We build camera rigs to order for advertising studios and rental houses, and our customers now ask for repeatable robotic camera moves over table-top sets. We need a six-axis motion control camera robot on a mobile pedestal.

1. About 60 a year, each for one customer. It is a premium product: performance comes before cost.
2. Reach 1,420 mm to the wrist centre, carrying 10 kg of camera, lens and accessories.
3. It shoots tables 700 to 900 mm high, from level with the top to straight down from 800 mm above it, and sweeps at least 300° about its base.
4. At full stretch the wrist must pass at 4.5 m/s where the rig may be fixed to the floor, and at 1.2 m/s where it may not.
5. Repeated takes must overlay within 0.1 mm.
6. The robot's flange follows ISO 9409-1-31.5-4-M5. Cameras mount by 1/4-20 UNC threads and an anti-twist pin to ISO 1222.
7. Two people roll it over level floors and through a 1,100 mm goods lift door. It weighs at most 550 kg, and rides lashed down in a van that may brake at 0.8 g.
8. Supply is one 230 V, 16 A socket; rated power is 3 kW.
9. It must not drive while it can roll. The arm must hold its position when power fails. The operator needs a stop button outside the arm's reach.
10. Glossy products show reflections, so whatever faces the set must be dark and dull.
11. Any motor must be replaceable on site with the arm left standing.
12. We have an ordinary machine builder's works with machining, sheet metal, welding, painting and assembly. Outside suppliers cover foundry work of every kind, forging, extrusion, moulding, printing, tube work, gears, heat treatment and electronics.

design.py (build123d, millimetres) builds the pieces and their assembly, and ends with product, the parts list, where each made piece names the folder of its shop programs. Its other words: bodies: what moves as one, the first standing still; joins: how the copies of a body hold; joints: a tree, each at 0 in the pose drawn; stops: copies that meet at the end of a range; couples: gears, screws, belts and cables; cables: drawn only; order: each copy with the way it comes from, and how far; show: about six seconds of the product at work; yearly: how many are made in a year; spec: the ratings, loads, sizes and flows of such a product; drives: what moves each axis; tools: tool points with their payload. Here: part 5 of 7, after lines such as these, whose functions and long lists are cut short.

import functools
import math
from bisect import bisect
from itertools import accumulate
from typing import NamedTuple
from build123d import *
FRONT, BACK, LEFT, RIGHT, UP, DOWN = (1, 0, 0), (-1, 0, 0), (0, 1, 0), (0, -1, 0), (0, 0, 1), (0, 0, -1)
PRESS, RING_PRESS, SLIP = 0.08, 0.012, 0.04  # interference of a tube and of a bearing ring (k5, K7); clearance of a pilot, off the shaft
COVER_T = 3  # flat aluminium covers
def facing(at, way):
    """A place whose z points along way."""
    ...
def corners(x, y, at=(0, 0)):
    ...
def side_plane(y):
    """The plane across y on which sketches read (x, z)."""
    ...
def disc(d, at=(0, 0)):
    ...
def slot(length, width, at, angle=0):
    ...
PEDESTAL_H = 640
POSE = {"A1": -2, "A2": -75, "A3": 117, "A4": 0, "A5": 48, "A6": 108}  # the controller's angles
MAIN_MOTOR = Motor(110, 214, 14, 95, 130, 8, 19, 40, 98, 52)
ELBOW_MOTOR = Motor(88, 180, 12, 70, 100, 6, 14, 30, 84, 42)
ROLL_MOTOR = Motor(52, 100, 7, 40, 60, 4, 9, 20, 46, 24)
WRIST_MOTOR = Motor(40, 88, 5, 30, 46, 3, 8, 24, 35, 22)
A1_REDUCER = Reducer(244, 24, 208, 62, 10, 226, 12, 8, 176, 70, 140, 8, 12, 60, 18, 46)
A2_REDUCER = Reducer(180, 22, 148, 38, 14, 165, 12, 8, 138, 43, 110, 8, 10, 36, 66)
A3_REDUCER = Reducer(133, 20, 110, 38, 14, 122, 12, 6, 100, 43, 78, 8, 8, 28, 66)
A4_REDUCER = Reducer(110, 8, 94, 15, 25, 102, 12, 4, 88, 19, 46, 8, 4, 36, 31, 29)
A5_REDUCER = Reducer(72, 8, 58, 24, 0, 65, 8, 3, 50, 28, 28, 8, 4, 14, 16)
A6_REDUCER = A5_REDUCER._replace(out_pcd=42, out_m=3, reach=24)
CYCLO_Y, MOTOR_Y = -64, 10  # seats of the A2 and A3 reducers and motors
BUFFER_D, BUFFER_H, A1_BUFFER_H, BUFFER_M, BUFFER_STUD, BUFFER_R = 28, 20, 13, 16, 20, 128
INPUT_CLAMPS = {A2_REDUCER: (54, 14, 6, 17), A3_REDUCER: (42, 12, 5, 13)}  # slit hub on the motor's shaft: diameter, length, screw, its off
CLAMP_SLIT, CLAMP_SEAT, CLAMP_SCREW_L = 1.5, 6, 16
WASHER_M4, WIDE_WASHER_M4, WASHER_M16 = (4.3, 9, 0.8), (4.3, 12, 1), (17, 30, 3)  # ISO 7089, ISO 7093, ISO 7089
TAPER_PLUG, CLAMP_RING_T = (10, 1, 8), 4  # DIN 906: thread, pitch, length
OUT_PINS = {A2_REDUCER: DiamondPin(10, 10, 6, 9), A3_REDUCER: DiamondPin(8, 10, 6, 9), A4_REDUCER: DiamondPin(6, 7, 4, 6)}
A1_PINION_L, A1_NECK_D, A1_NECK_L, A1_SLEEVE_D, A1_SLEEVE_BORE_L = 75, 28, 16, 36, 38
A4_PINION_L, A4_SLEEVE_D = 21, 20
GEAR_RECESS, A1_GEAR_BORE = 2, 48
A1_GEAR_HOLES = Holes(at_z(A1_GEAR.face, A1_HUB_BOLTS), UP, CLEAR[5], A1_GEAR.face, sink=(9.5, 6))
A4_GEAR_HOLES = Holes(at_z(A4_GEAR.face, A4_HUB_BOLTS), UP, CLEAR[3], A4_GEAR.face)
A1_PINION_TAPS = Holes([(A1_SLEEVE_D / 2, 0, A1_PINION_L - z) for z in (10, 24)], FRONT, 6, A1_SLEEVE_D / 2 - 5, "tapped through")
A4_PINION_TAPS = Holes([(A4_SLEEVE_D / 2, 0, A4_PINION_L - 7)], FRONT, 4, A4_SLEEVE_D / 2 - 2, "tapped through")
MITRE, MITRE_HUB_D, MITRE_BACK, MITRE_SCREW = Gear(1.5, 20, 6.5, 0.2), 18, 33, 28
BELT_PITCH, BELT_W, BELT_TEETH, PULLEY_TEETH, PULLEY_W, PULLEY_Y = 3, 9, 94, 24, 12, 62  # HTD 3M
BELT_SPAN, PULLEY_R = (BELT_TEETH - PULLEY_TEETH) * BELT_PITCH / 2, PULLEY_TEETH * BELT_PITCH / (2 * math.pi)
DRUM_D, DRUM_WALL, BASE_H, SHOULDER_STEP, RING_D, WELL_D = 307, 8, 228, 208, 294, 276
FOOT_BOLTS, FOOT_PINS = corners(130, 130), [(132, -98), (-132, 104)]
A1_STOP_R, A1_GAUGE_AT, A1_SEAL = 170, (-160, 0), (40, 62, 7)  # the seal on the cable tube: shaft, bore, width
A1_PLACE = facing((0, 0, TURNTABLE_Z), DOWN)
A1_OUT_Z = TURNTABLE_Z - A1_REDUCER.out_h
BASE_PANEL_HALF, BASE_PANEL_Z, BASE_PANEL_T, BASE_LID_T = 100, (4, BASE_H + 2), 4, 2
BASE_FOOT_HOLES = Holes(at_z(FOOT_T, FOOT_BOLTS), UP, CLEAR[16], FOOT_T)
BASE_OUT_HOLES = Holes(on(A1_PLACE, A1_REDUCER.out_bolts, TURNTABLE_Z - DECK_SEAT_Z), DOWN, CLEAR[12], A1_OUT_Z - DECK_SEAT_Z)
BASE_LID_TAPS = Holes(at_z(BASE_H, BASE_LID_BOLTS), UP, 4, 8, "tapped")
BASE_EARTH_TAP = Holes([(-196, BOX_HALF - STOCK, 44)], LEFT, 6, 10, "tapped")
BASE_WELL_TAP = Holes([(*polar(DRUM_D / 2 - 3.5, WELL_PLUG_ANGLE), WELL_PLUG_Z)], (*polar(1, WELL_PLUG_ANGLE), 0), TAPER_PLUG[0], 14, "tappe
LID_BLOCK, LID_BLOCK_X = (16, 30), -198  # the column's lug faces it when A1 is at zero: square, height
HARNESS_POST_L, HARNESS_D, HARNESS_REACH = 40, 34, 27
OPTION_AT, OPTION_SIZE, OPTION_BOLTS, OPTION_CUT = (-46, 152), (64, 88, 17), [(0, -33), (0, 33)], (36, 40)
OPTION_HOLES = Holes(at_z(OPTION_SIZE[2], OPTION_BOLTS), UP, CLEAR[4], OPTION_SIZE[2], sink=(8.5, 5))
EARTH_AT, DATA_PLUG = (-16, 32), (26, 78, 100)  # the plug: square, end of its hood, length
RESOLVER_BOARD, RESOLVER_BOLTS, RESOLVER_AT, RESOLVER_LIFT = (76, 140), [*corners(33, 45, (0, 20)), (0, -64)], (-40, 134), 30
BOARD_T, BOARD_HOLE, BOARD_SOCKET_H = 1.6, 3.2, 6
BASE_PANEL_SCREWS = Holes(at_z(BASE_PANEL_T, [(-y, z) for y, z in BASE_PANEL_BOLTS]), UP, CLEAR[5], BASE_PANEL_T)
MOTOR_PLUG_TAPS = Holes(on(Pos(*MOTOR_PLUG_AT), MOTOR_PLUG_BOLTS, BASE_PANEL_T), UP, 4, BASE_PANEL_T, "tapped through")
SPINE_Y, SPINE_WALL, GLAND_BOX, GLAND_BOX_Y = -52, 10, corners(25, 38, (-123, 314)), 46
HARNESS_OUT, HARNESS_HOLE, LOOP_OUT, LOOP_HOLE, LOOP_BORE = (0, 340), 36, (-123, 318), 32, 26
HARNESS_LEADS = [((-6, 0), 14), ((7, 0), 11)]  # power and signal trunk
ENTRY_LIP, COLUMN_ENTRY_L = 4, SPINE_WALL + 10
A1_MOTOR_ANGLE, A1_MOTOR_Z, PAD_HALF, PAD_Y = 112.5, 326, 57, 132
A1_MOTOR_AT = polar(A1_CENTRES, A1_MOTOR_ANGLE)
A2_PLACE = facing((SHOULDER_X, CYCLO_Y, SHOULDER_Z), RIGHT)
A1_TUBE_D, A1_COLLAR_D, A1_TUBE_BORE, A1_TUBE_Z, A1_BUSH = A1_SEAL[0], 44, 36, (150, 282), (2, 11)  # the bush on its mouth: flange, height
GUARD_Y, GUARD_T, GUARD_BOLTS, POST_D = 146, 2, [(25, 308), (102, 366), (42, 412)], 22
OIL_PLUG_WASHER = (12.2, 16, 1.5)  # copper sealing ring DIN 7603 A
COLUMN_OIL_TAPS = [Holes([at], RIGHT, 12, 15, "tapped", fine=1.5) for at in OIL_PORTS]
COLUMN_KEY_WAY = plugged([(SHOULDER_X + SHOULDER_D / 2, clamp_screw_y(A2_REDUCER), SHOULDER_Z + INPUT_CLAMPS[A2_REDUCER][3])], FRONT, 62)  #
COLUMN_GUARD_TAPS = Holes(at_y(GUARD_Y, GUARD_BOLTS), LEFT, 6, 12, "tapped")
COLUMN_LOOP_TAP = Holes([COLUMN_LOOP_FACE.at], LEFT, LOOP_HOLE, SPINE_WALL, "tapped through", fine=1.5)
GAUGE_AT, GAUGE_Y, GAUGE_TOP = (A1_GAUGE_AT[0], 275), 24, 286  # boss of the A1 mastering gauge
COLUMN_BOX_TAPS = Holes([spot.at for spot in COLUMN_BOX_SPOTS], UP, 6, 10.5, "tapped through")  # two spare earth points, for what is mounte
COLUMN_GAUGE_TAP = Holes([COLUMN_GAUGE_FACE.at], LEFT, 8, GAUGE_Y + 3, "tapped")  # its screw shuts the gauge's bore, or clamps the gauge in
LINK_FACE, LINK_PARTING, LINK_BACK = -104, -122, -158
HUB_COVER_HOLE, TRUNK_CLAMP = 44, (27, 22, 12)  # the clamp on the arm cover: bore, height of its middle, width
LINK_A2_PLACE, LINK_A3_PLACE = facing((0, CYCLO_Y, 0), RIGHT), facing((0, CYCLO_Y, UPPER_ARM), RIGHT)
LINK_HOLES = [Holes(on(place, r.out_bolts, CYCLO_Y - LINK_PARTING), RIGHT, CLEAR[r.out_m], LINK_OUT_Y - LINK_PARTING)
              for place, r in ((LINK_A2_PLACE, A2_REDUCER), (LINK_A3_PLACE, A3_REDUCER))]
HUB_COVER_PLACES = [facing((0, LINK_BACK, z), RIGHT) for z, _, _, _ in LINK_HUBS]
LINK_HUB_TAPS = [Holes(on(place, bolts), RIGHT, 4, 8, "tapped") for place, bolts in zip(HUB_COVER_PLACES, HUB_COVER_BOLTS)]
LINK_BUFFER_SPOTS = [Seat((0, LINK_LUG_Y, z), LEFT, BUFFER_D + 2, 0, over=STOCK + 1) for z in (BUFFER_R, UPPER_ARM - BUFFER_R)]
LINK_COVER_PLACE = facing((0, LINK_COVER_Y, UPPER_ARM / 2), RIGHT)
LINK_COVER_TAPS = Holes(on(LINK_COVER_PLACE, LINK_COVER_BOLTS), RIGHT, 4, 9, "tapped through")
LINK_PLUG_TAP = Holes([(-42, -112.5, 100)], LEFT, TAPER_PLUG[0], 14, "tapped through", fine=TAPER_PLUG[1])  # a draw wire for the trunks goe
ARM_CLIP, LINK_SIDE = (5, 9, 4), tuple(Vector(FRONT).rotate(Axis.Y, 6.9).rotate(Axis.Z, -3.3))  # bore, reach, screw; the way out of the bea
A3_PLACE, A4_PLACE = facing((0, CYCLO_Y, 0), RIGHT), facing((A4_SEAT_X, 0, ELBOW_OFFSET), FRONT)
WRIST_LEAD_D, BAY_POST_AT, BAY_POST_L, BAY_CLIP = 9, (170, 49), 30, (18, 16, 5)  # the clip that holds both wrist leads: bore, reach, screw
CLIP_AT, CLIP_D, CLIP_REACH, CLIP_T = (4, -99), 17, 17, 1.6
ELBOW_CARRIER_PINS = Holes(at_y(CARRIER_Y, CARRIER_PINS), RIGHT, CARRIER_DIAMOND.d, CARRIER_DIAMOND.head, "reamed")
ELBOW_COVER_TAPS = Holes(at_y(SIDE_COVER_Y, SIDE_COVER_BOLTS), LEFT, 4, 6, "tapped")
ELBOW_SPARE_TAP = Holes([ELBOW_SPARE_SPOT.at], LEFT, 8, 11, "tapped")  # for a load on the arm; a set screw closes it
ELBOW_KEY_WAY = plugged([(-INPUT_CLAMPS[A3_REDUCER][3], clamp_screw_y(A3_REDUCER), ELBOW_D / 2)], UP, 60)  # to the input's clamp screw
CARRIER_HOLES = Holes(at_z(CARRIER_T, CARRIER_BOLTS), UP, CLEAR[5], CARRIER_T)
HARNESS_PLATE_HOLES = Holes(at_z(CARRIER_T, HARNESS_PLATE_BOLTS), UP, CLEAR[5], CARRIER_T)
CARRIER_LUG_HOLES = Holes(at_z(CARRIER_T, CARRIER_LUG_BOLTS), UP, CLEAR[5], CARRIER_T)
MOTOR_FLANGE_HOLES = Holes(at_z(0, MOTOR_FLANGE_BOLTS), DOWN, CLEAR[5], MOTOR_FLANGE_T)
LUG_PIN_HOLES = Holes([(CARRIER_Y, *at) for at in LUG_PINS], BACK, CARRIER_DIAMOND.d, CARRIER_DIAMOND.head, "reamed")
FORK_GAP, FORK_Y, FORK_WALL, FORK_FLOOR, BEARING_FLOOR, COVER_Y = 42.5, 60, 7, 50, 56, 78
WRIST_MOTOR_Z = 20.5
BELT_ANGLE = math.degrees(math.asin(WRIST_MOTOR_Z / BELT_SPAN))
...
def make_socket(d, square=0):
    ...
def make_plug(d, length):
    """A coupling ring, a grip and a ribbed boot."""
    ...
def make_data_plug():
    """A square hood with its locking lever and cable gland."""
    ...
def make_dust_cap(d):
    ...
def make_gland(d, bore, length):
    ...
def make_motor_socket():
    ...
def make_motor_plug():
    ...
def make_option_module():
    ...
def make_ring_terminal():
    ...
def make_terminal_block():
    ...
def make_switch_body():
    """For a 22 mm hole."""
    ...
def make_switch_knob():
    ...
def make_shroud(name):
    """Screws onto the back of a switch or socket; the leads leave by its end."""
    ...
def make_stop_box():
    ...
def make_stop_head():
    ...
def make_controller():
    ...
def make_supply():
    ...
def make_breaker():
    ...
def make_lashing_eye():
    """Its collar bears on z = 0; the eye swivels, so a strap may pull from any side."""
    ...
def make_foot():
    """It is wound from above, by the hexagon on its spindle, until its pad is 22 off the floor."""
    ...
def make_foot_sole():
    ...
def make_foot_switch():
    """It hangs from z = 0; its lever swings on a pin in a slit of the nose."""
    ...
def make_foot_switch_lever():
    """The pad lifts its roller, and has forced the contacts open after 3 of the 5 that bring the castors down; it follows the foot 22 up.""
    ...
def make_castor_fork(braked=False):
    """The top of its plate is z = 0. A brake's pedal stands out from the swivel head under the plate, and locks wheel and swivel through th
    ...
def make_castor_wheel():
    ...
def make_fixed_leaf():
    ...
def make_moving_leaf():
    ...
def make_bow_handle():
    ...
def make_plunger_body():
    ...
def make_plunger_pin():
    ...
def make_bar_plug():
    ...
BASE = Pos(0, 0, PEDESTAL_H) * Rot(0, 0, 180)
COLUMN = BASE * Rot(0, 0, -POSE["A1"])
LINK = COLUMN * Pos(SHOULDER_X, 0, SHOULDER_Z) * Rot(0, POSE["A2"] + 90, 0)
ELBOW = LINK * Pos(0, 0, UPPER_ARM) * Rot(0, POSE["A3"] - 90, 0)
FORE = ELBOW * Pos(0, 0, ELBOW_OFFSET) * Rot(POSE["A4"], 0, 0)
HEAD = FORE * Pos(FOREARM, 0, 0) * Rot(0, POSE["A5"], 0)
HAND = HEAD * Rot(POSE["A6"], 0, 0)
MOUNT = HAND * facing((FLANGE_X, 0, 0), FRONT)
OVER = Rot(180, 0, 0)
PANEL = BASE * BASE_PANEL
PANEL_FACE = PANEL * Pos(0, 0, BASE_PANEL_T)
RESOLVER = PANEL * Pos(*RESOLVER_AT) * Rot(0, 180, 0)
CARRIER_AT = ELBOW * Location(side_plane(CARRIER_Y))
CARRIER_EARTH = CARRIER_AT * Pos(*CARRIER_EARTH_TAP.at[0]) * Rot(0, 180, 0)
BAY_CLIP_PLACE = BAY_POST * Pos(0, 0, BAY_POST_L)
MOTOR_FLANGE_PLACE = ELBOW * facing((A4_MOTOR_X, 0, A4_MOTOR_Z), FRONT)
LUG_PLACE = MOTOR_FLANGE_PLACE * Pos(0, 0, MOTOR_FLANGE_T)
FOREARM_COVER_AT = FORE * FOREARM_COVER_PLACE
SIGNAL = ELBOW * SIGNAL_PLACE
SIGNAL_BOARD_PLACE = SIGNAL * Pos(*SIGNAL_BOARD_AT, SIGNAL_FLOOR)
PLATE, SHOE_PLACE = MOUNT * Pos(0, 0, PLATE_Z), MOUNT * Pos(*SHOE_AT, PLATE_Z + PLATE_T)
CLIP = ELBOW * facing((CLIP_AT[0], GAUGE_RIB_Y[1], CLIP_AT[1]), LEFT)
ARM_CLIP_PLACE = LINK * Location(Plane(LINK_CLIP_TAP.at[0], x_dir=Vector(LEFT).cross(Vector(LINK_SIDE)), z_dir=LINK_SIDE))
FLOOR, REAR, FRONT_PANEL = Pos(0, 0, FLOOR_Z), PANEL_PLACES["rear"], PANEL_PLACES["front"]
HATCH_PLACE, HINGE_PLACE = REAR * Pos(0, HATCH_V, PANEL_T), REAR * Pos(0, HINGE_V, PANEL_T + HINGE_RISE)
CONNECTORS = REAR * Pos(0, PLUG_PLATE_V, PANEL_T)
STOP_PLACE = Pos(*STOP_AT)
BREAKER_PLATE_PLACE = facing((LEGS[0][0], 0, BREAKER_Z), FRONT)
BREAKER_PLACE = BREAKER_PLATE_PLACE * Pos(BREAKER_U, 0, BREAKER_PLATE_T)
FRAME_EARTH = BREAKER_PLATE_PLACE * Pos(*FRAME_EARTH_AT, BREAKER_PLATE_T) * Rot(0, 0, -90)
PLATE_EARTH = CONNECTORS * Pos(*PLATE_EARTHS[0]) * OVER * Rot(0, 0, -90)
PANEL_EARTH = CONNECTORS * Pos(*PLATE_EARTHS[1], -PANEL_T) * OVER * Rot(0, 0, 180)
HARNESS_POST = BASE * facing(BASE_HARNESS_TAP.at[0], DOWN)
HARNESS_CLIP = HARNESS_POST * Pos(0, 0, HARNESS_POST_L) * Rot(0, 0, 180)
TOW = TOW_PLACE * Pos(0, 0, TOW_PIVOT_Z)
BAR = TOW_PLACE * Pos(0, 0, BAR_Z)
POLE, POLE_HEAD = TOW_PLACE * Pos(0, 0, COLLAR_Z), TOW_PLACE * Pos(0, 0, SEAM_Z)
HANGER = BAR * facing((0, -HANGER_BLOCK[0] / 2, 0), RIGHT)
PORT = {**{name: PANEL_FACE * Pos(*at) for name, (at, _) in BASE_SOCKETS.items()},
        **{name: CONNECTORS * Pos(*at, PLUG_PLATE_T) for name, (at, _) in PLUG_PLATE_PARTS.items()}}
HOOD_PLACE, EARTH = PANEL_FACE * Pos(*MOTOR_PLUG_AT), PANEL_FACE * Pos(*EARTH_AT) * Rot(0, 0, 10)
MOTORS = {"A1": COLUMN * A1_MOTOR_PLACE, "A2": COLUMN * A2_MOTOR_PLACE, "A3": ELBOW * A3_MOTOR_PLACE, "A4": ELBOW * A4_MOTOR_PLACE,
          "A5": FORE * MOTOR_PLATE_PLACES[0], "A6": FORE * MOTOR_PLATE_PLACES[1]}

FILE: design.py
CASES = {"A1": COLUMN * A1_PLACE, "A2": COLUMN * A2_PLACE, "A3": ELBOW * A3_PLACE, "A4": ELBOW * A4_PLACE, "A5": FORE * A5_PLACE, "A6": HEAD * A6_PLACE}
OUTPUTS = {"A1": BASE * A1_PLACE, "A2": LINK * LINK_A2_PLACE, "A3": LINK * LINK_A3_PLACE, "A4": FORE * FOREARM_A4_PLACE, "A5": HEAD * HEAD_A5_PLACE, "A6": HAND * A6_PLACE}
UNITS = {"A1": A1_REDUCER, "A2": A2_REDUCER, "A3": A3_REDUCER, "A4": A4_REDUCER, "A5": A5_REDUCER, "A6": A6_REDUCER}
BELTS = [FORE * side * Pos(WRIST_MOTOR_X, WRIST_MOTOR_Z) * Rot(0, 0, -BELT_ANGLE) for side in WRIST_SIDES]
ROTORS = {"A1": COLUMN * Pos(*A1_MOTOR_AT, A1_MOTOR_Z) * Rot(0, 0, A1_MOTOR_ANGLE) * OVER, "A2": MOTORS["A2"], "A3": MOTORS["A3"] * Rot(0, 0, 180),
          "A4": MOTORS["A4"], "A5": BELTS[0] * Pos(0, 0, FORK_FLOOR), "A6": BELTS[1] * Pos(0, 0, FORK_FLOOR)}
CROSS = BELTS[1] * Pos(BELT_SPAN, 0, 0)
MITRE_TURN = Rot(0, 0, 180 / MITRE.teeth + BELT_ANGLE - POSE["A5"])
INPUTS = {"A1": CASES["A1"], "A2": ROTORS["A2"] * Pos(0, 0, MOTOR_Y - CYCLO_Y), "A3": ROTORS["A3"] * Pos(0, 0, MOTOR_Y - CYCLO_Y), "A4": CASES["A4"],
          "A5": BELTS[0] * Pos(BELT_SPAN, 0, FORK_FLOOR + A5_REDUCER.flange_t) * OVER, "A6": CASES["A6"] * MITRE_TURN}
A1_GEAR_PLACE, A4_GEAR_PLACE = (INPUTS[axis] * Pos(0, 0, GEAR_RECESS - UNITS[axis].reach) * OVER for axis in ("A1", "A4"))
A1_PINION_PLACE, A4_PINION_PLACE = ROTORS["A1"] * Pos(0, 0, A1_PINION_L + 3) * OVER, ROTORS["A4"] * Pos(0, 0, A4_PINION_L + 3) * OVER
JOURNAL = HEAD * JOURNAL_PLACE
MOTOR_KINDS = {"Main motor": (MAIN_MOTOR, ("A1", "A2")), "Elbow motor": (ELBOW_MOTOR, ("A3",)), "Roll motor": (ROLL_MOTOR, ("A4",)), "Wrist motor": (WRIST_MOTOR, ("A5", "A6"))}


def across(x, y=0, z=0, way=FRONT):
    """A place on the tow bar's pivot, or beside it."""
    return TOW * facing((x, y, z), way)


def normal_to(panel, points, z=0):
    return [PANEL_PLACES[panel] * Pos(u, v, z) for u, v in points]


def pin_pair(holes, frame):
    """A dowel stands in the first of two blind holes, a millimetre off its foot. The carrier's diamond pin is captive in the second, its lands across the line of the two."""
    line = Vector(holes.at[1]) - Vector(holes.at[0])
    dowel, diamond = (frame * Location(Plane(at, x_dir=line, z_dir=holes.way)) for at in holes.at)
    return [dowel * Pos(0, 0, 1 - holes.deep)], [diamond * OVER]


PANEL_BOLTS = {"near": SIDE_BOLTS, "far": SIDE_BOLTS, "rear": END_BOLTS, "front": END_BOLTS}
TUBE_ENDS = [facing((x, y, CROSS_Z), (0, math.copysign(1, y), 0)) for x, y in corners(CROSS_X, CROSS_HALF)]
CHEEK_OUT = CHEEK_GAP / 2 + CHEEK_T
PLUNGER = across(CHEEK_OUT, z=PLUNGER_Z)
SPRING_X = TOW_D / 2 + PIVOT_BUSH_L + DISC_SPRING_H + DISC_SPRING[2]  # the top of the disc springs
CLAMP_RINGS = [LINK * place * Pos(0, 0, CYCLO_Y - LINK_PARTING) for place in (LINK_A2_PLACE, LINK_A3_PLACE)]
CASTOR_PLACES = [Pos(x, y, FLOOR_TOP) * Rot(0, 0, 0 if x > 0 else 180) for x, y in CASTORS]  # the second and the fourth have brakes
CASTOR_AXLE = facing((CASTOR_TRAIL, 0, CASTOR_WHEEL[0] / 2 - CASTOR_H), LEFT)

# Pieces with several copies.
PLACES = {
    "Leg": [Pos(x, y, FLOOR_TOP) for x, y in LEGS],
    "Cross tube": [facing((x, -CROSS_HALF, CROSS_Z), LEFT) for x in (CROSS_X, -CROSS_X)],
    "Tube end": TUBE_ENDS,
    "Lashing eye": [end * Pos(0, 0, TUBE_END_T) for end in TUBE_ENDS],
    "Panel boss": [place for panel, bolts in PANEL_BOLTS.items() for place in normal_to(panel, bolts[:2])],
    "Panel post": POST_PLACES,
    "Hitch socket": [Pos(0, y, FLOOR_TOP) for y in (-HITCH_Y, HITCH_Y)],
    "Outrigger": OUTRIGGER_PLACES,
    "Foot": [place * Pos(FOOT_X, 0, OUTRIGGER_T - FLOOR_Z) for place in OUTRIGGER_PLACES],
    "Foot nut": [place * Pos(FOOT_X, 0, OUTRIGGER_T) for place in OUTRIGGER_PLACES],
    "Castor seat": [Pos(x, y, FLOOR_TOP) for x, y in CASTORS],
    "Castor fork": CASTOR_PLACES[::2],
    "Braked castor fork": CASTOR_PLACES[1::2],
    "Castor wheel": [place * CASTOR_AXLE for place in CASTOR_PLACES[::2]],
    "Braked castor wheel": [place * CASTOR_AXLE for place in CASTOR_PLACES[1::2]],
    "Foot switch": OUTRIGGER_PLACES,
    "Foot switch lever": OUTRIGGER_PLACES,
    "Floor gland": FLOOR_GLAND_TAPS.seats(FLOOR),
    "Outrigger washer": FLOOR_OUTRIGGER_HOLES.seats(FLOOR),
    "Base washer": BASE_FOOT_HOLES.seats(BASE),
    "Pole nut": [seat * Pos(0, 0, -TOW_D) * OVER for seat in POLE_HOLES.seats(POLE)],
    "Ballast plate": [Pos(0, 0, FLOOR_TOP + k * BALLAST_T) for k in range(BALLAST_COUNT)],
    "Side panel": [PANEL_PLACES["near"], PANEL_PLACES["far"]],
    "Corner facet": FACET_PLACES,
    "Tow cheek": [across(x, z=FLOOR_Z - TOW_PIVOT_Z) for x in (CHEEK_GAP / 2, -CHEEK_OUT)],
    "Stop pin": [across(-CHEEK_OUT, y, z) for y, z in TOW_STOPS],
    "Disc spring": [across(SPRING_X - k * DISC_SPRING[2], way=BACK) for k in (1, 0)],
    "Pivot washer": [across(SPRING_X), across(-CHEEK_OUT, way=BACK)],
    "Bar plug": [BAR * facing(end, Vector(end) - Vector(before)) for before, end in (BAR_POINTS[1::-1], BAR_POINTS[-2:])],
    "Connector plate nut": [REAR * Pos(u, v) * OVER for u, v in REAR_PLATE_BOLTS],

    "Hinge nut": [REAR * Pos(u, v) * OVER for u, v in REAR_HINGE_BOLTS],
    "Hatch nut": [HATCH_PLACE * Pos(u, v) * OVER for u, v in HATCH_HINGE_BOLTS],
    "Earth terminal": [EARTH, PANEL_EARTH, FRAME_EARTH, PLATE_EARTH, CARRIER_EARTH],
    "Earth nut": [PANEL * Pos(*EARTH_AT) * OVER, PANEL_EARTH * Pos(0, 0, 1), PLATE_EARTH * Pos(0, 0, 1)],
    "Socket": [PORT[name] for name in ("signal", "sync", "pendant", "stop")],
    "Plug": [PORT[name] for name in ("signal", "network", "sync", "stop")],
    "Stop terminal": [PORT["stop 1"], PORT["stop 2"]],
    "Long standoff": [RESOLVER * Pos(u, v) for u, v in RESOLVER_BOLTS],
    "Short standoff": [SIGNAL_BOARD_PLACE * Pos(u, v) for u, v in SIGNAL_BOARD_BOLTS],
    "Buffer": [LINK * facing(spot.at, LEFT) for spot in LINK_BUFFER_SPOTS],
    "Hub grommet": [LINK * place for place in HUB_COVER_PLACES],
    "Taper plug": [*COLUMN_KEY_WAY[0].seats(COLUMN, -3), *ELBOW_KEY_WAY[0].seats(ELBOW, -3), *BASE_WELL_TAP.seats(BASE, -1), *LINK_PLUG_TAP.seats(LINK, -1)],
    "Oil plug washer": [seat for taps in COLUMN_OIL_TAPS for seat in taps.seats(COLUMN)],
    "Oil plug": [seat for taps in COLUMN_OIL_TAPS for seat in taps.seats(COLUMN, OIL_PLUG_WASHER[2])],
    "A4 output washer": FOREARM_A4_HOLES.seats(FORE),
    "Keeper washer": FOREARM_KEEPER_TAPS.seats(FORE),
    "A4 tube bush": [FORE * facing((A4_TUBE_X, 0, 0), BACK), FORE * facing((FOREARM_WALL_X, 0, 0), FRONT)],
    "Wrist coupler": [MOTORS[axis] * outlet_place(motor) * Rot(0, 0, angle) for axis, motor, angle in (("A4", ROLL_MOTOR, ROLL_COUPLER_ANGLE), ("A5", WRIST_MOTOR, 180), ("A6", WRIST_MOTOR, 180))],
    "Mount pin": [MOUNT * Pos(*at, NECK_L - MOUNT_PIN_IN) for at in MOUNT_PINS],
    "Camera screw": [PLATE * Pos(*SHOE_AT) * Pos(*at) * OVER for at in CAMERA_BOLTS],
    "Motor plate": [MOTORS["A5"], MOTORS["A6"]],
    "Wrist cover": [FORE * side * Pos(0, 0, FORK_Y) for side in WRIST_SIDES],
    "Belt": [belt * Pos(0, 0, PULLEY_Y + (PULLEY_W - BELT_W) / 2) for belt in BELTS],
    "Motor pulley": [belt * Pos(0, 0, PULLEY_Y) for belt in BELTS],
    "Driven pulley": [belt * Pos(BELT_SPAN, 0, PULLEY_Y) for belt in BELTS],
    "Mitre gear": [CROSS, HEAD * facing((0, 0, 0), FRONT) * MITRE_TURN],
    "Shaft bearing outer ring": [JOURNAL * Pos(0, 0, z) for z in (-JOURNAL_SPIGOT, JOURNAL_L - SHAFT_BEARING[2])],
    "Angled plug": [MOTORS[axis] * place for axis, motor in (("A1", MAIN_MOTOR), ("A2", MAIN_MOTOR), ("A3", ELBOW_MOTOR)) for place in plug_places(motor)],
    **{f"{kind} {part}": [MOTORS[axis] for axis in axes] for kind, (_, axes) in MOTOR_KINDS.items() for part in ("case", "stator", "brake", "resolver", "seal", "outlet")},
    **{f"{kind} rotor": [ROTORS[axis] for axis in axes] for kind, (_, axes) in MOTOR_KINDS.items()},
    **{f"{kind} bearing": [MOTORS[axis] * place for axis in axes for place in motor_bearing_places(motor)] for kind, (motor, axes) in MOTOR_KINDS.items()},
    **{f"{axis} reducer bearing": [CASES[axis] * place for place in reducer_bearing_places(unit)] for axis, unit in UNITS.items()},
}
PLACES["Shaft bearing inner ring"] = PLACES["Shaft bearing outer ring"]
PLACES["Foot sole"] = PLACES["Foot"]
BASE_PINS = [Pos(x, y, PEDESTAL_H) for x, y, _ in TOP_PIN_HOLES.at]
BASE_PINS[1] *= Rot(0, 0, math.degrees(math.atan2(FOOT_PINS[1][1] - FOOT_PINS[0][1], FOOT_PINS[1][0] - FOOT_PINS[0][0])))  # its lands lie across the line of the two
PLACES["Carrier pin"], PLACES["Carrier diamond pin"] = pin_pair(ELBOW_CARRIER_PINS, ELBOW)
PLACES["Lug pin"], PLACES["Lug diamond pin"] = pin_pair(LUG_PIN_HOLES, LUG_PLACE)
# A spigot centres each link on its output, so the pin that is pressed into the link is a diamond pin, with its lands along the bolt circle.
# Its shoulder and the output's blind hole hold it captive.
OUT_PIN_PLACES = {axis: OUTPUTS[axis] * Pos(*unit.out_pin[0], unit.out_h) * OVER for axis, unit in UNITS.items() if unit in OUT_PINS}
PLACES["Main motor plug"], PLACES["Elbow motor plug"] = PLACES["Angled plug"][:4], PLACES["Angled plug"][4:]


def heads(frame, points, z, way=UP):
    return [frame * facing((u, v, z), way) for u, v in points]


def motor_screws(*axes):
    motor = next(motor for motor, its in MOTOR_KINDS.values() if axes[0] in its)
    return [seat for axis in axes for seat in heads(MOTORS[axis], motor.bolts, -motor.flange_t, DOWN)]


def set_screws(taps, frames, flat, length):
    """Their tips bear on a shaft's flat."""
    return [seat for frame in frames for seat in taps.seats(frame, flat + length - taps.at[0][0])]


def clamp_screw(axis):
    return CAP, INPUT_CLAMPS[UNITS[axis]][2], CLAMP_SCREW_L, clamp_holes(UNITS[axis])[0].seats(INPUTS[axis])


CAP, BUTTON, GRUB, SUNK = "ISO4762", "ISO7380", "ISO4026", "ISO10642"
# The reducers' screws are class 12.9, the others 8.8; every screw, set screw, stud and socket without a lock nut goes in with medium threadlocker.
SCREWS = {  # standard, thread, length, seats
    "Outrigger screw": (CAP, 16, 45, FLOOR_OUTRIGGER_HOLES.seats(FLOOR, WASHER_M16[2])),
    "Foot switch screw": (CAP, 4, 25, [seat for place in OUTRIGGER_PLACES for seat in OUTRIGGER_SWITCH_TAPS.seats(place, FOOT_SWITCH[1])]),
    "Castor screw": (CAP, 8, 16, [seat for fork in CASTOR_PLACES for seat in heads(fork, CASTOR_BOLTS, -CASTOR_PLATE[2], DOWN)]),
    "Ballast screw": (CAP, 10, 140, heads(Location(), BALLAST_BOLTS, CONTROLLER_Z + 3)),
    "Supply screw": (BUTTON, 4, 8, FLOOR_SUPPLY_TAPS.seats(FLOOR, 2)),
    "Tongue screw": (CAP, 12, 35, TONGUE_HOLES.seats(TOW_PLACE * Pos(0, 0, FLOOR_Z - TONGUE_T))),
    "Pivot screw": (CAP, PIVOT_M, 80, [across(SPRING_X + PIVOT_WASHER[2])]),
    "Pole screw": (BUTTON, POLE_BOLT[0], 35, POLE_HOLES.seats(POLE)),
    "Hanger screw": (CAP, 8, 25, HANGER_TAP.seats(BAR, HANGER_T + 1.5)),
    "Panel screw": (BUTTON, 6, 12, [place for panel, bolts in PANEL_BOLTS.items() for place in normal_to(panel, bolts, PANEL_T)]),
    "Connector plate screw": (BUTTON, 4, 12, heads(REAR, REAR_PLATE_BOLTS, PANEL_T + PLUG_PLATE_T)),
    "Panel earth screw": (BUTTON, 6, 12, heads(CONNECTORS, PLATE_EARTHS, PLUG_PLATE_T)),
    "Frame earth screw": (BUTTON, 6, 8, [FRAME_EARTH * Pos(0, 0, 1)]),
    "Breaker screw": (BUTTON, 4, 8, BREAKER_TAPS.seats(BREAKER_PLATE_PLACE, 2)),
    "Hinge screw": (BUTTON, 3, 10, heads(REAR, REAR_HINGE_BOLTS, PANEL_T + HINGE_T)),
    "Hatch screw": (BUTTON, 3, 10, heads(HATCH_PLACE, HATCH_HINGE_BOLTS, PANEL_T + HINGE_T)),
    "Handle screw": (BUTTON, 4, 8, heads(HATCH_PLACE, HATCH_HANDLE_BOLTS, 0, DOWN)),
    "Base screw": (CAP, 16, 50, BASE_FOOT_HOLES.seats(BASE, WASHER_M16[2])),
    "Base panel screw": (CAP, 5, 12, BASE_PANEL_SCREWS.seats(PANEL)),
    "Base earth screw": (BUTTON, 6, 8, BASE_EARTH_TAP.seats(BASE)),
    "Base lid screw": (BUTTON, 4, 8, BASE_LID_TAPS.seats(BASE, BASE_LID_T)),
    "Motor socket screw": (CAP, 4, 8, MOTOR_PLUG_TAPS.seats(PANEL, 4)),
    "Module screw": (CAP, 4, 16, OPTION_HOLES.seats(PANEL_FACE * Pos(*OPTION_AT))),
    "Earth screw": (CAP, 6, 12, [EARTH * Pos(0, 0, 1)]),
    "Resolver board screw": (BUTTON, 3, 6, heads(RESOLVER, RESOLVER_BOLTS, RESOLVER_LIFT + BOARD_T)),
    "A1 output screw": (CAP, 12, 35, BASE_OUT_HOLES.seats(BASE)),
    "A1 case screw": (CAP, 8, 35, case_holes(A1_REDUCER).seats(CASES["A1"])),
    "A1 gear screw": (CAP, 5, 20, A1_GEAR_HOLES.seats(A1_GEAR_PLACE)),
    "A1 pinion screw": (GRUB, 6, 8, set_screws(A1_PINION_TAPS, [A1_PINION_PLACE], MAIN_MOTOR.flat, 8)),
    "A1 motor screw": (CAP, 8, 25, motor_screws("A1")),
    "A2 motor screw": (CAP, 8, 25, motor_screws("A2")),
    "A2 case screw": (CAP, 8, 35, case_holes(A2_REDUCER).seats(CASES["A2"])),
    "A2 output screw": (CAP, 10, 35, LINK_HOLES[0].seats(LINK, CLAMP_RING_T)),
    "A2 clamp screw": clamp_screw("A2"),
    "Gauge screw": (CAP, 8, 25, COLUMN_GAUGE_TAP.seats(COLUMN)),
    "Column earth screw": (CAP, 6, 8, COLUMN_BOX_TAPS.seats(COLUMN)),
    "Guard screw": (CAP, 6, 12, COLUMN_GUARD_TAPS.seats(COLUMN, GUARD_T)),
    "Hub cover screw": (BUTTON, 4, 10, [seat for taps in LINK_HUB_TAPS for seat in taps.seats(LINK, COVER_T)]),
    "Arm cover screw": (BUTTON, 4, 10, LINK_COVER_TAPS.seats(LINK, COVER_T)),
    "Trunk clamp screw": (BUTTON, 5, 10, [LINK * LINK_COVER_PLACE * Pos(0, 0, COVER_T)]),
    "Arm clip screw": (BUTTON, ARM_CLIP[2], 8, [ARM_CLIP_PLACE * Pos(0, 0, CLIP_T)]),
    "A3 output screw": (CAP, 8, 30, LINK_HOLES[1].seats(LINK, CLAMP_RING_T)),
    "A3 clamp screw": clamp_screw("A3"),
    "A3 case screw": (CAP, 6, 35, case_holes(A3_REDUCER).seats(CASES["A3"])),
    "A3 motor screw": (CAP, 6, 25, motor_screws("A3")),
    "Carrier screw": (BUTTON, 5, 14, CARRIER_HOLES.seats(CARRIER_AT)),
    "Harness plate screw": (BUTTON, 5, 14, HARNESS_PLATE_HOLES.seats(CARRIER_AT)),
    "Bay clip screw": (CAP, BAY_CLIP[2], 10, [BAY_CLIP_PLACE * Pos(0, 0, CLIP_T)]),
    "Motor flange screw": (CAP, 5, 16, MOTOR_FLANGE_HOLES.seats(MOTOR_FLANGE_PLACE)),
    "Spare screw": (GRUB, 8, 8, ELBOW_SPARE_TAP.seats(ELBOW)),
    "Lug screw": (BUTTON, 5, 16, CARRIER_LUG_HOLES.seats(CARRIER_AT)),
    "Carrier earth screw": (BUTTON, 6, 8, [CARRIER_EARTH * Pos(0, 0, 1)]),
    "A4 motor screw": (CAP, 4, 12, motor_screws("A4")),
    "A4 pinion screw": (GRUB, 4, 5, set_screws(A4_PINION_TAPS, [A4_PINION_PLACE], ROLL_MOTOR.flat, 5)),
    "A4 gear screw": (CAP, 3, 16, A4_GEAR_HOLES.seats(A4_GEAR_PLACE)),
    "A4 case screw": (CAP, A4_REDUCER.m, 20, case_holes(A4_REDUCER).seats(CASES["A4"])),
    "Side cover screw": (BUTTON, 4, 8, ELBOW_COVER_TAPS.seats(ELBOW, COVER_T)),
    "Clip screw": (CAP, 5, 12, [CLIP * Pos(0, 0, CLIP_T)]),
    "Harness clip screw": (CAP, 6, 10, [HARNESS_CLIP * Pos(0, 0, CLIP_T)]),
    "Bracket screw": (BUTTON, 6, 12, BRACKET_HOLES.seats(SIGNAL)),
    "Signal box screw": (BUTTON, 4, 10, BRACKET_LID_HOLES.seats(SIGNAL)),
    "Gland plate screw": (BUTTON, 3, 8, SIGNAL_END_TAPS.seats(SIGNAL, GLAND_PLATE_T)),
    "Signal board screw": (BUTTON, 3, 6, heads(SIGNAL_BOARD_PLACE, SIGNAL_BOARD_BOLTS, SIGNAL_LIFT + BOARD_T)),
    "A4 output screw": (CAP, 4, 18, FOREARM_A4_HOLES.seats(FORE, WASHER_M4[2])),
    "Crotch cover screw": (BUTTON, 3, 6, FOREARM_CROTCH_TAPS.seats(FORE, CROTCH_COVER_T)),
    "Belly cover screw": (BUTTON, 3, 8, FOREARM_BELLY_TAPS.seats(FORE, COVER_T)),
    "Forearm cover screw": (BUTTON, 3, 8, FOREARM_SIDE_TAPS.seats(FORE, COVER_T)),
    "Lead clamp screw": (BUTTON, 5, 8, heads(FOREARM_COVER_AT, [LEAD_CLAMP_AT], COVER_T)),
    "Keeper screw": (BUTTON, 4, 8, FOREARM_KEEPER_TAPS.seats(FORE, WIDE_WASHER_M4[2])),
    "Wrist motor screw": (CAP, 3, 8, motor_screws("A5", "A6")),
    "Motor plate screw": (CAP, 4, 10, [seat for taps in FOREARM_PLATE_TAPS for seat in taps.seats(FORE, MOTOR_PLATE_T)]),
    "Pulley screw": (GRUB, 4, 5, set_screws(PULLEY_TAP, PLACES["Motor pulley"] + PLACES["Driven pulley"], SHAFT_FLAT, 5)),
    "Wrist cover screw": (CAP, 3, 10, [seat for taps in FOREARM_COVER_TAPS for seat in taps.seats(FORE, WRIST_COVER_FOOT)]),
    "A5 case screw": (CAP, 3, 14, heads(CASES["A5"], A5_REDUCER.bolts, 0, DOWN)),
    "A5 output screw": (CAP, 4, 16, HEAD_A5_HOLES.seats(HEAD)),
    "Journal screw": (CAP, 3, 20, JOURNAL_HOLES.seats(JOURNAL)),
    "Mitre screw": (GRUB, 4, 5, set_screws(MITRE_TAP, PLACES["Mitre gear"], SHAFT_FLAT, 5)),
    "Cap screw": (CAP, 3, 45, CAP_HOLES.seats(HEAD * CAP_PLACE)),
    "Flange screw": (CAP, 3, 12, FLANGE_HOLES.seats(HAND * FLANGE_PLACE)),
    "Neck screw": (CAP, 5, 50, NECK_HOLES.seats(MOUNT)),
    "Camera plate screw": (SUNK, 6, 40, PLATE_HOLES.seats(PLATE)),

    "Shoe screw": (BUTTON, 6, 16, heads(SHOE_PLACE, SHOE_BOLTS, -PLATE_T, DOWN)),
}
PLACES.update({name: row[3] for name, row in SCREWS.items()})


def screw(name):
    return make_screw(*SCREWS[name][:3])


if __name__ == "__main__":
    leg = make_leg()
    cross_tube = make_cross_tube()
    tube_end = make_tube_end()
    panel_boss = make_panel_boss()
    panel_post = make_panel_post()
    hitch_socket = make_hitch_socket()
    outrigger = make_outrigger()
    foot = make_foot()
    foot_sole = make_foot_sole()
    castor_seat = make_castor_seat()
    castor_fork = make_castor_fork()
    castor_wheel = make_castor_wheel()
    braked_castor_fork = make_castor_fork(True)
    braked_castor_wheel = make_castor_wheel()
    foot_switch = make_foot_switch()
    foot_switch_lever = make_foot_switch_lever()
    floor_gland = make_gland(12, 5, 16)
    ballast_plate = make_ballast_plate()
    side_panel = make_side_panel()
    corner_facet = make_corner_facet()
    lashing_eye = make_lashing_eye()
    outrigger_washer = make_ring(*WASHER_M16)
    base_washer = make_ring(*WASHER_M16)
    pole_nut = make_nut(POLE_BOLT[0], 8, 6.2)
    foot_nut = make_nut(20, 30, 10)
    socket = make_socket(16)
    plug = make_plug(16, 56)
    stop_terminal = make_terminal_block()
    connector_plate_nut = make_nut(4, 7, 5)
    hinge_nut = make_nut(3, 5.5, 4)
    hatch_nut = make_nut(3, 5.5, 4)
    tow_cheek = make_tow_cheek()
    stop_pin = make_stop_pin()
    bar_plug = make_bar_plug()
    disc_spring = make_disc_spring()
    pivot_washer = make_ring(*PIVOT_WASHER)
    earth_terminal = make_ring_terminal()
    earth_nut = make_nut(6, 10, 5.2)
    long_standoff = make_standoff(RESOLVER_LIFT)
    a1_reducer_bearing = make_reducer_bearing(A1_REDUCER)
    main_motor_case = make_motor_case(MAIN_MOTOR)
    main_motor_stator = make_motor_stator(MAIN_MOTOR)
    main_motor_rotor = make_motor_rotor(MAIN_MOTOR)
    main_motor_bearing = make_motor_bearing(MAIN_MOTOR)
    main_motor_brake = make_motor_brake(MAIN_MOTOR)
    main_motor_resolver = make_motor_resolver(MAIN_MOTOR)
    main_motor_seal = make_motor_seal(MAIN_MOTOR)
    main_motor_plug = make_angled_plug()
    a2_reducer_bearing = make_reducer_bearing(A2_REDUCER)
    hub_grommet = make_grommet(disc(HUB_COVER_HOLE), COVER_T)
    buffer = make_buffer(BUFFER_H)
    a3_reducer_bearing = make_reducer_bearing(A3_REDUCER)
    elbow_motor_case = make_motor_case(ELBOW_MOTOR)
    elbow_motor_stator = make_motor_stator(ELBOW_MOTOR)
    elbow_motor_rotor = make_motor_rotor(ELBOW_MOTOR)
    elbow_motor_bearing = make_motor_bearing(ELBOW_MOTOR)
    elbow_motor_brake = make_motor_brake(ELBOW_MOTOR)
    elbow_motor_resolver = make_motor_resolver(ELBOW_MOTOR)
    elbow_motor_seal = make_motor_seal(ELBOW_MOTOR)
    elbow_motor_plug = make_angled_plug()
    taper_plug = make_taper_plug()
    oil_plug_washer = make_ring(*OIL_PLUG_WASHER)
    oil_plug = make_screw_plug()
    a4_output_washer = make_ring(*WASHER_M4)
    keeper_washer = make_ring(*WIDE_WASHER_M4)
    a4_tube_bush = make_a4_tube_bush()
    wrist_coupler = make_wrist_coupler()
    mount_pin = make_dowel(5, COUPLER_T + 2 * MOUNT_PIN_IN)
    camera_screw = make_camera_screw()
    roll_motor_case = make_motor_case(ROLL_MOTOR)
    roll_motor_stator = make_motor_stator(ROLL_MOTOR)
    roll_motor_rotor = make_motor_rotor(ROLL_MOTOR)
    roll_motor_bearing = make_motor_bearing(ROLL_MOTOR)
    roll_motor_brake = make_motor_brake(ROLL_MOTOR)
    roll_motor_resolver = make_motor_resolver(ROLL_MOTOR)
    roll_motor_seal = make_motor_seal(ROLL_MOTOR)
    roll_motor_outlet = make_motor_outlet(ROLL_MOTOR)
    a4_reducer_bearing = make_reducer_bearing(A4_REDUCER)
    short_standoff = make_standoff(SIGNAL_LIFT)
    wrist_cover = make_wrist_cover()
    motor_plate = make_motor_plate()
    wrist_motor_case = make_motor_case(WRIST_MOTOR)
    wrist_motor_stator = make_motor_stator(WRIST_MOTOR)
    wrist_motor_rotor = make_motor_rotor(WRIST_MOTOR)
    wrist_motor_bearing = make_motor_bearing(WRIST_MOTOR)
    wrist_motor_brake = make_motor_brake(WRIST_MOTOR)
    wrist_motor_resolver = make_motor_resolver(WRIST_MOTOR)
    wrist_motor_seal = make_motor_seal(WRIST_MOTOR)
    wrist_motor_outlet = make_motor_outlet(WRIST_MOTOR)
    motor_pulley = make_pulley(True)
    driven_pulley = make_pulley(False)
    belt = make_belt()
    a5_reducer_bearing = make_reducer_bearing(A5_REDUCER)
    shaft_bearing_outer_ring = make_outer_ring(SHAFT_BEARING)
    shaft_bearing_inner_ring = make_inner_ring(SHAFT_BEARING)
    mitre_gear = make_mitre_gear()
    a6_reducer_bearing = make_reducer_bearing(A6_REDUCER)
    assembly = Compound(children=[
        FLOOR * make_floor_plate(),  # Floor plate-1
        *[place * leg for place in PLACES["Leg"]],  # Leg
        Pos(0, 0, PEDESTAL_H - TOP_T) * make_top_plate(),  # Top plate-1
        *[place * cross_tube for place in PLACES["Cross tube"]],  # Cross tube
        *[place * tube_end for place in PLACES["Tube end"]],  # Tube end
        *[place * panel_boss for place in PLACES["Panel boss"]],  # Panel boss
        *[place * panel_post for place in PLACES["Panel post"]],  # Panel post
        *[place * hitch_socket for place in PLACES["Hitch socket"]],  # Hitch socket
        *[place * outrigger for place in PLACES["Outrigger"]],  # Outrigger
        *[place * foot for place in PLACES["Foot"]],  # Foot
        *[place * foot_sole for place in PLACES["Foot sole"]],  # Foot sole
        *[place * castor_seat for place in PLACES["Castor seat"]],  # Castor seat
        *[place * castor_fork for place in PLACES["Castor fork"]],  # Castor fork
        *[place * castor_wheel for place in PLACES["Castor wheel"]],  # Castor wheel
        *[place * braked_castor_fork for place in PLACES["Braked castor fork"]],  # Braked castor fork
        *[place * braked_castor_wheel for place in PLACES["Braked castor wheel"]],  # Braked castor wheel
        *[place * foot_switch for place in PLACES["Foot switch"]],  # Foot switch
        *[place * foot_switch_lever for place in PLACES["Foot switch lever"]],  # Foot switch lever
        *[place * floor_gland for place in PLACES["Floor gland"]],  # Floor gland
        *[place * outrigger_washer for place in PLACES["Outrigger washer"]],  # Outrigger washer
        *[place * screw("Foot switch screw") for place in PLACES["Foot switch screw"]],  # Foot switch screw
        *[place * ballast_plate for place in PLACES["Ballast plate"]],  # Ballast plate
        *[place * side_panel for place in PLACES["Side panel"]],  # Side panel
        *[place * corner_facet for place in PLACES["Corner facet"]],  # Corner facet
        *[place * lashing_eye for place in PLACES["Lashing eye"]],  # Lashing eye
        *[place * foot_nut for place in PLACES["Foot nut"]],  # Foot nut
        BASE_PINS[0] * Pos(0, 0, -12) * make_dowel(10, 24),  # Base pin-1
        BASE_PINS[1] * make_diamond_pin(10, 12, 10, 12),  # Diamond pin-1
        Pos(0, 0, CONTROLLER_Z) * make_controller(),  # Controller-1
        Pos(*SUPPLY_AT, FLOOR_TOP) * make_supply(),  # Supply-1
        REAR * make_rear_panel(),  # Rear panel-1
        FRONT_PANEL * make_front_panel(),  # Front panel-1
        REAR * make_grommet(slot(*SLOT, SLOT_AT, 90), PANEL_T),  # Slot grommet-1
        HATCH_PLACE * make_hatch(),  # Hatch-1
        HINGE_PLACE * make_fixed_leaf(),  # Fixed leaf-1
        HINGE_PLACE * make_moving_leaf(),  # Moving leaf-1
        HATCH_PLACE * Pos(0, HATCH_HANDLE_BOLTS[0][1], PANEL_T) * make_bow_handle(),  # Handle-1
        CONNECTORS * make_connector_plate(),  # Connector plate-1
        PORT["switch"] * make_switch_body(),  # Main switch-1
        PORT["switch"] * make_switch_knob(),  # Main switch knob-1
        PORT["switch"] * Pos(0, 0, -PLUG_PLATE_T) * OVER * make_nut(22, 27, 6),  # Main switch nut-1
        PORT["switch"] * make_shroud("switch"),  # Switch shroud-1
        PORT["mains"] * make_shroud("mains"),  # Mains shroud-1
        PORT["data"] * make_socket(20),  # Data socket-1
        PORT["mains"] * make_socket(20),  # Mains socket-1
        *[place * socket for place in PLACES["Socket"]],  # Socket
        PORT["network"] * make_socket(16, 24),  # Network socket-1
        PORT["mastering"] * make_socket(12),  # Small socket-1
        PORT["data"] * make_data_plug(),  # Data plug-1
        PORT["mains"] * make_plug(20, 90),  # Mains plug-1
        *[place * plug for place in PLACES["Plug"]],  # Plug
        PORT["pendant"] * make_dust_cap(16),  # Pendant cap-1
        PORT["mastering"] * make_dust_cap(12),  # Mastering cap-1
        *[place * stop_terminal for place in PLACES["Stop terminal"]],  # Stop terminal
        STOP_PLACE * make_stop_box(),  # Stop button-1
        STOP_PLACE * Pos(0, 0, STOP_BOX[1]) * make_stop_head(),  # Stop button head-1
        *[place * screw("Outrigger screw") for place in PLACES["Outrigger screw"]],  # Outrigger screw
        *[place * screw("Castor screw") for place in PLACES["Castor screw"]],  # Castor screw
        *[place * screw("Ballast screw") for place in PLACES["Ballast screw"]],  # Ballast screw
        *[place * screw("Supply screw") for place in PLACES["Supply screw"]],  # Supply screw
        *[place * screw("Panel screw") for place in PLACES["Panel screw"]],  # Panel screw
        *[place * screw("Connector plate screw") for place in PLACES["Connector plate screw"]],  # Connector plate screw
        *[place * screw("Hinge screw") for place in PLACES["Hinge screw"]],  # Hinge screw
        *[place * screw("Hatch screw") for place in PLACES["Hatch screw"]],  # Hatch screw
        *[place * screw("Handle screw") for place in PLACES["Handle screw"]],  # Handle screw
        *[place * screw("Panel earth screw") for place in PLACES["Panel earth screw"]],  # Panel earth screw
        *[place * screw("Frame earth screw") for place in PLACES["Frame earth screw"]],  # Frame earth screw
        *[place * screw("Breaker screw") for place in PLACES["Breaker screw"]],  # Breaker screw
        *[place * connector_plate_nut for place in PLACES["Connector plate nut"]],  # Connector plate nut
        *[place * hinge_nut for place in PLACES["Hinge nut"]],  # Hinge nut
        *[place * hatch_nut for place in PLACES["Hatch nut"]],  # Hatch nut
        BREAKER_PLATE_PLACE * make_breaker_plate(),  # Breaker plate-1
        BREAKER_PLACE * make_breaker(),  # Breaker-1
        TOW_PLACE * Pos(0, 0, FLOOR_Z - TONGUE_T) * make_tow_tongue(),  # Tow tongue-1
        *[place * tow_cheek for place in PLACES["Tow cheek"]],  # Tow cheek
        *[place * stop_pin for place in PLACES["Stop pin"]],  # Stop pin
        TOW * make_tow_knuckle(),  # Tow knuckle-1
        TOW * Pos(0, 0, KNUCKLE_TOP) * make_pole_foot(),  # Pole foot-1
        POLE * Pos(0, 0, -POLE_COLLAR[2] / 2) * make_pole_collar(),  # Pole collar-1
        POLE * make_tow_pole(),  # Tow pole-1
        POLE_HEAD * make_pole_head(),  # Pole head-1
        *[place * screw("Pole screw") for place in PLACES["Pole screw"]],  # Pole screw
        *[place * pole_nut for place in PLACES["Pole nut"]],  # Pole nut
        POLE * Pos(0, 0, TOW_L) * make_ring(POLE_SPIGOT_D, TOW_D, POLE_RING_T),  # Pole ring-1
        BAR * make_hanger_block(),  # Hanger block-1
        HANGER * make_hanger_plate(),  # Hanger plate-1
        BAR * make_handlebar(),  # Handlebar-1
        *[place * bar_plug for place in PLACES["Bar plug"]],  # Bar plug
        HANGER_TAP.seats(BAR, HANGER_T)[0] * make_ring(8.4, 24, 1.5),  # Hanger washer-1
        across(-CHEEK_GAP / 2) * make_ring(PIVOT_WASHER[0], FRICTION_D, (CHEEK_GAP - TOW_D) / 2),  # Friction washer-1
        across(TOW_D / 2) * make_ring(PIVOT_M + 0.1, PIVOT_BUSH_D - SLIP, PIVOT_BUSH_L),  # Pivot bush-1
        across(-CHEEK_OUT) * make_ring(PIVOT_M + 0.1, PIVOT_BUSH_D + RING_PRESS, CHEEK_T),  # Cheek bush-1
        *[place * disc_spring for place in PLACES["Disc spring"]],  # Disc spring
        *[place * pivot_washer for place in PLACES["Pivot washer"]],  # Pivot washer
        across(-CHEEK_OUT - PIVOT_WASHER[2], way=BACK) * make_nut(PIVOT_M, 18, 14.4),  # Pivot nut-1
        PLUNGER * make_plunger_body(),  # Plunger body-1
        PLUNGER * make_plunger_pin(),  # Plunger pin-1
        *[place * screw("Tongue screw") for place in PLACES["Tongue screw"]],  # Tongue screw
        *[place * screw("Pivot screw") for place in PLACES["Pivot screw"]],  # Pivot screw
        *[place * screw("Hanger screw") for place in PLACES["Hanger screw"]],  # Hanger screw
        BASE * make_base(),  # Base-1
        PANEL * make_base_panel(),  # Base panel-1
        BASE * Pos(0, 0, BASE_H) * make_base_lid(),  # Base lid-1
        BASE * Pos(LID_BLOCK_X, 0, BASE_H + BASE_LID_T) * make_lid_block(),  # Lid block-1
        BASE * Pos(A1_STOP_R, 0, BASE_H) * make_buffer(A1_BUFFER_H),  # A1 buffer-1
        BASE * Pos(0, 0, A1_OUT_Z - A1_SEAL[2]) * make_ring(*A1_SEAL),  # A1 tube seal-1
        HOOD_PLACE * make_motor_socket(),  # Motor socket-1
        HOOD_PLACE * make_motor_plug(),  # Motor plug-1
        PANEL_FACE * Pos(*OPTION_AT) * make_option_module(),  # Option module-1
        *[place * earth_terminal for place in PLACES["Earth terminal"]],  # Earth terminal
        *[place * earth_nut for place in PLACES["Earth nut"]],  # Earth nut
        HARNESS_POST * make_standoff(HARNESS_POST_L, 6, 10, 9),  # Harness post-1
        HARNESS_CLIP * make_cable_clip(HARNESS_D, HARNESS_REACH, 6),  # Harness clip-1
        *[place * long_standoff for place in PLACES["Long standoff"]],  # Long standoff
        RESOLVER * Pos(0, 0, RESOLVER_LIFT) * make_resolver_board(),  # Resolver board-1
        *[place * screw("Base screw") for place in PLACES["Base screw"]],  # Base screw
        *[place * base_washer for place in PLACES["Base washer"]],  # Base washer
        *[place * screw("Base panel screw") for place in PLACES["Base panel screw"]],  # Base panel screw
        *[place * screw("Base earth screw") for place in PLACES["Base earth screw"]],  # Base earth screw
        *[place * screw("Base lid screw") for place in PLACES["Base lid screw"]],  # Base lid screw
        *[place * screw("Motor socket screw") for place in PLACES["Motor socket screw"]],  # Motor socket screw
        *[place * screw("Module screw") for place in PLACES["Module screw"]],  # Module screw
        *[place * screw("Earth screw") for place in PLACES["Earth screw"]],  # Earth screw
        *[place * screw("Resolver board screw") for place in PLACES["Resolver board screw"]],  # Resolver board screw
        *[place * screw("Harness clip screw") for place in PLACES["Harness clip screw"]],  # Harness clip screw
        COLUMN * make_column(),  # Column-1
        COLUMN * make_dust_skirt(),  # Dust skirt-1
        COLUMN * Pos(*A1_GAUGE_AT, GAUGE_TOP) * make_gauge_cap(),  # Gauge cap-1
        *[place * screw("Column earth screw") for place in PLACES["Column earth screw"]],  # Column earth screw
        COLUMN * Pos(0, 0, A1_TUBE_Z[0]) * make_a1_cable_tube(),  # A1 cable tube-1
        COLUMN * Pos(0, 0, A1_TUBE_Z[1]) * make_tube_bush(),  # A1 tube bush-1
        *[place * oil_plug_washer for place in PLACES["Oil plug washer"]],  # Oil plug washer
        *[place * oil_plug for place in PLACES["Oil plug"]],  # Oil plug
        *[place * taper_plug for place in PLACES["Taper plug"]],  # Taper plug
        COLUMN * Location(side_plane(GUARD_Y + GUARD_T)) * make_cable_guard(),  # Cable guard-1
        COLUMN_LOOP_TAP.seats(COLUMN)[0] * make_gland(LOOP_HOLE, LOOP_BORE, 14),  # Loop gland-1
        COLUMN * facing((HARNESS_OUT[0], SPINE_Y - ENTRY_LIP - 1, HARNESS_OUT[1]), LEFT) * make_cable_entry(HARNESS_HOLE, COLUMN_ENTRY_L, HARNESS_LEADS),  # Column grommet-1
        CASES["A1"] * make_reducer_case(A1_REDUCER),  # A1 reducer case-1
        OUTPUTS["A1"] * make_reducer_output(A1_REDUCER),  # A1 reducer output-1
        INPUTS["A1"] * make_reducer_input(A1_REDUCER),  # A1 reducer input-1
        *[place * a1_reducer_bearing for place in PLACES["A1 reducer bearing"]],  # A1 reducer bearing
        CASES["A1"] * make_reducer_seal(A1_REDUCER),  # A1 reducer seal-1
        A1_GEAR_PLACE * make_a1_gear(),  # A1 gear-1
        A1_PINION_PLACE * make_a1_pinion(),  # A1 pinion-1
        *[place * main_motor_case for place in PLACES["Main motor case"]],  # Main motor case
        *[place * main_motor_stator for place in PLACES["Main motor stator"]],  # Main motor stator
        *[place * main_motor_rotor for place in PLACES["Main motor rotor"]],  # Main motor rotor
        *[place * main_motor_bearing for place in PLACES["Main motor bearing"]],  # Main motor bearing
        *[place * main_motor_brake for place in PLACES["Main motor brake"]],  # Main motor brake
        *[place * main_motor_resolver for place in PLACES["Main motor resolver"]],  # Main motor resolver
        *[place * main_motor_seal for place in PLACES["Main motor seal"]],  # Main motor seal
        *[place * main_motor_plug for place in PLACES["Main motor plug"]],  # Main motor plug
        CASES["A2"] * make_reducer_case(A2_REDUCER),  # A2 reducer case-1
        OUTPUTS["A2"] * make_reducer_output(A2_REDUCER),  # A2 reducer output-1
        INPUTS["A2"] * make_reducer_input(A2_REDUCER, MAIN_MOTOR),  # A2 reducer input-1
        *[place * a2_reducer_bearing for place in PLACES["A2 reducer bearing"]],  # A2 reducer bearing
        CASES["A2"] * make_reducer_seal(A2_REDUCER),  # A2 reducer seal-1
        *[place * screw("A1 output screw") for place in PLACES["A1 output screw"]],  # A1 output screw
        *[place * screw("A1 case screw") for place in PLACES["A1 case screw"]],  # A1 case screw
        *[place * screw("A1 gear screw") for place in PLACES["A1 gear screw"]],  # A1 gear screw
        *[place * screw("A1 pinion screw") for place in PLACES["A1 pinion screw"]],  # A1 pinion screw
        *[place * screw("A1 motor screw") for place in PLACES["A1 motor screw"]],  # A1 motor screw
        *[place * screw("A2 motor screw") for place in PLACES["A2 motor screw"]],  # A2 motor screw
        *[place * screw("A2 case screw") for place in PLACES["A2 case screw"]],  # A2 case screw
        *[place * screw("A2 output screw") for place in PLACES["A2 output screw"]],  # A2 output screw
        *[place * screw("A2 clamp screw") for place in PLACES["A2 clamp screw"]],  # A2 clamp screw
        OUT_PIN_PLACES["A2"] * make_diamond_pin(*OUT_PINS[A2_REDUCER]),  # A2 output pin-1
        *[place * screw("Gauge screw") for place in PLACES["Gauge screw"]],  # Gauge screw
        *[place * screw("Guard screw") for place in PLACES["Guard screw"]],  # Guard screw
        LINK * make_upper_arm(),  # Upper arm-1
        LINK * HUB_COVER_PLACES[0] * make_shoulder_cover(),  # Shoulder cover-1
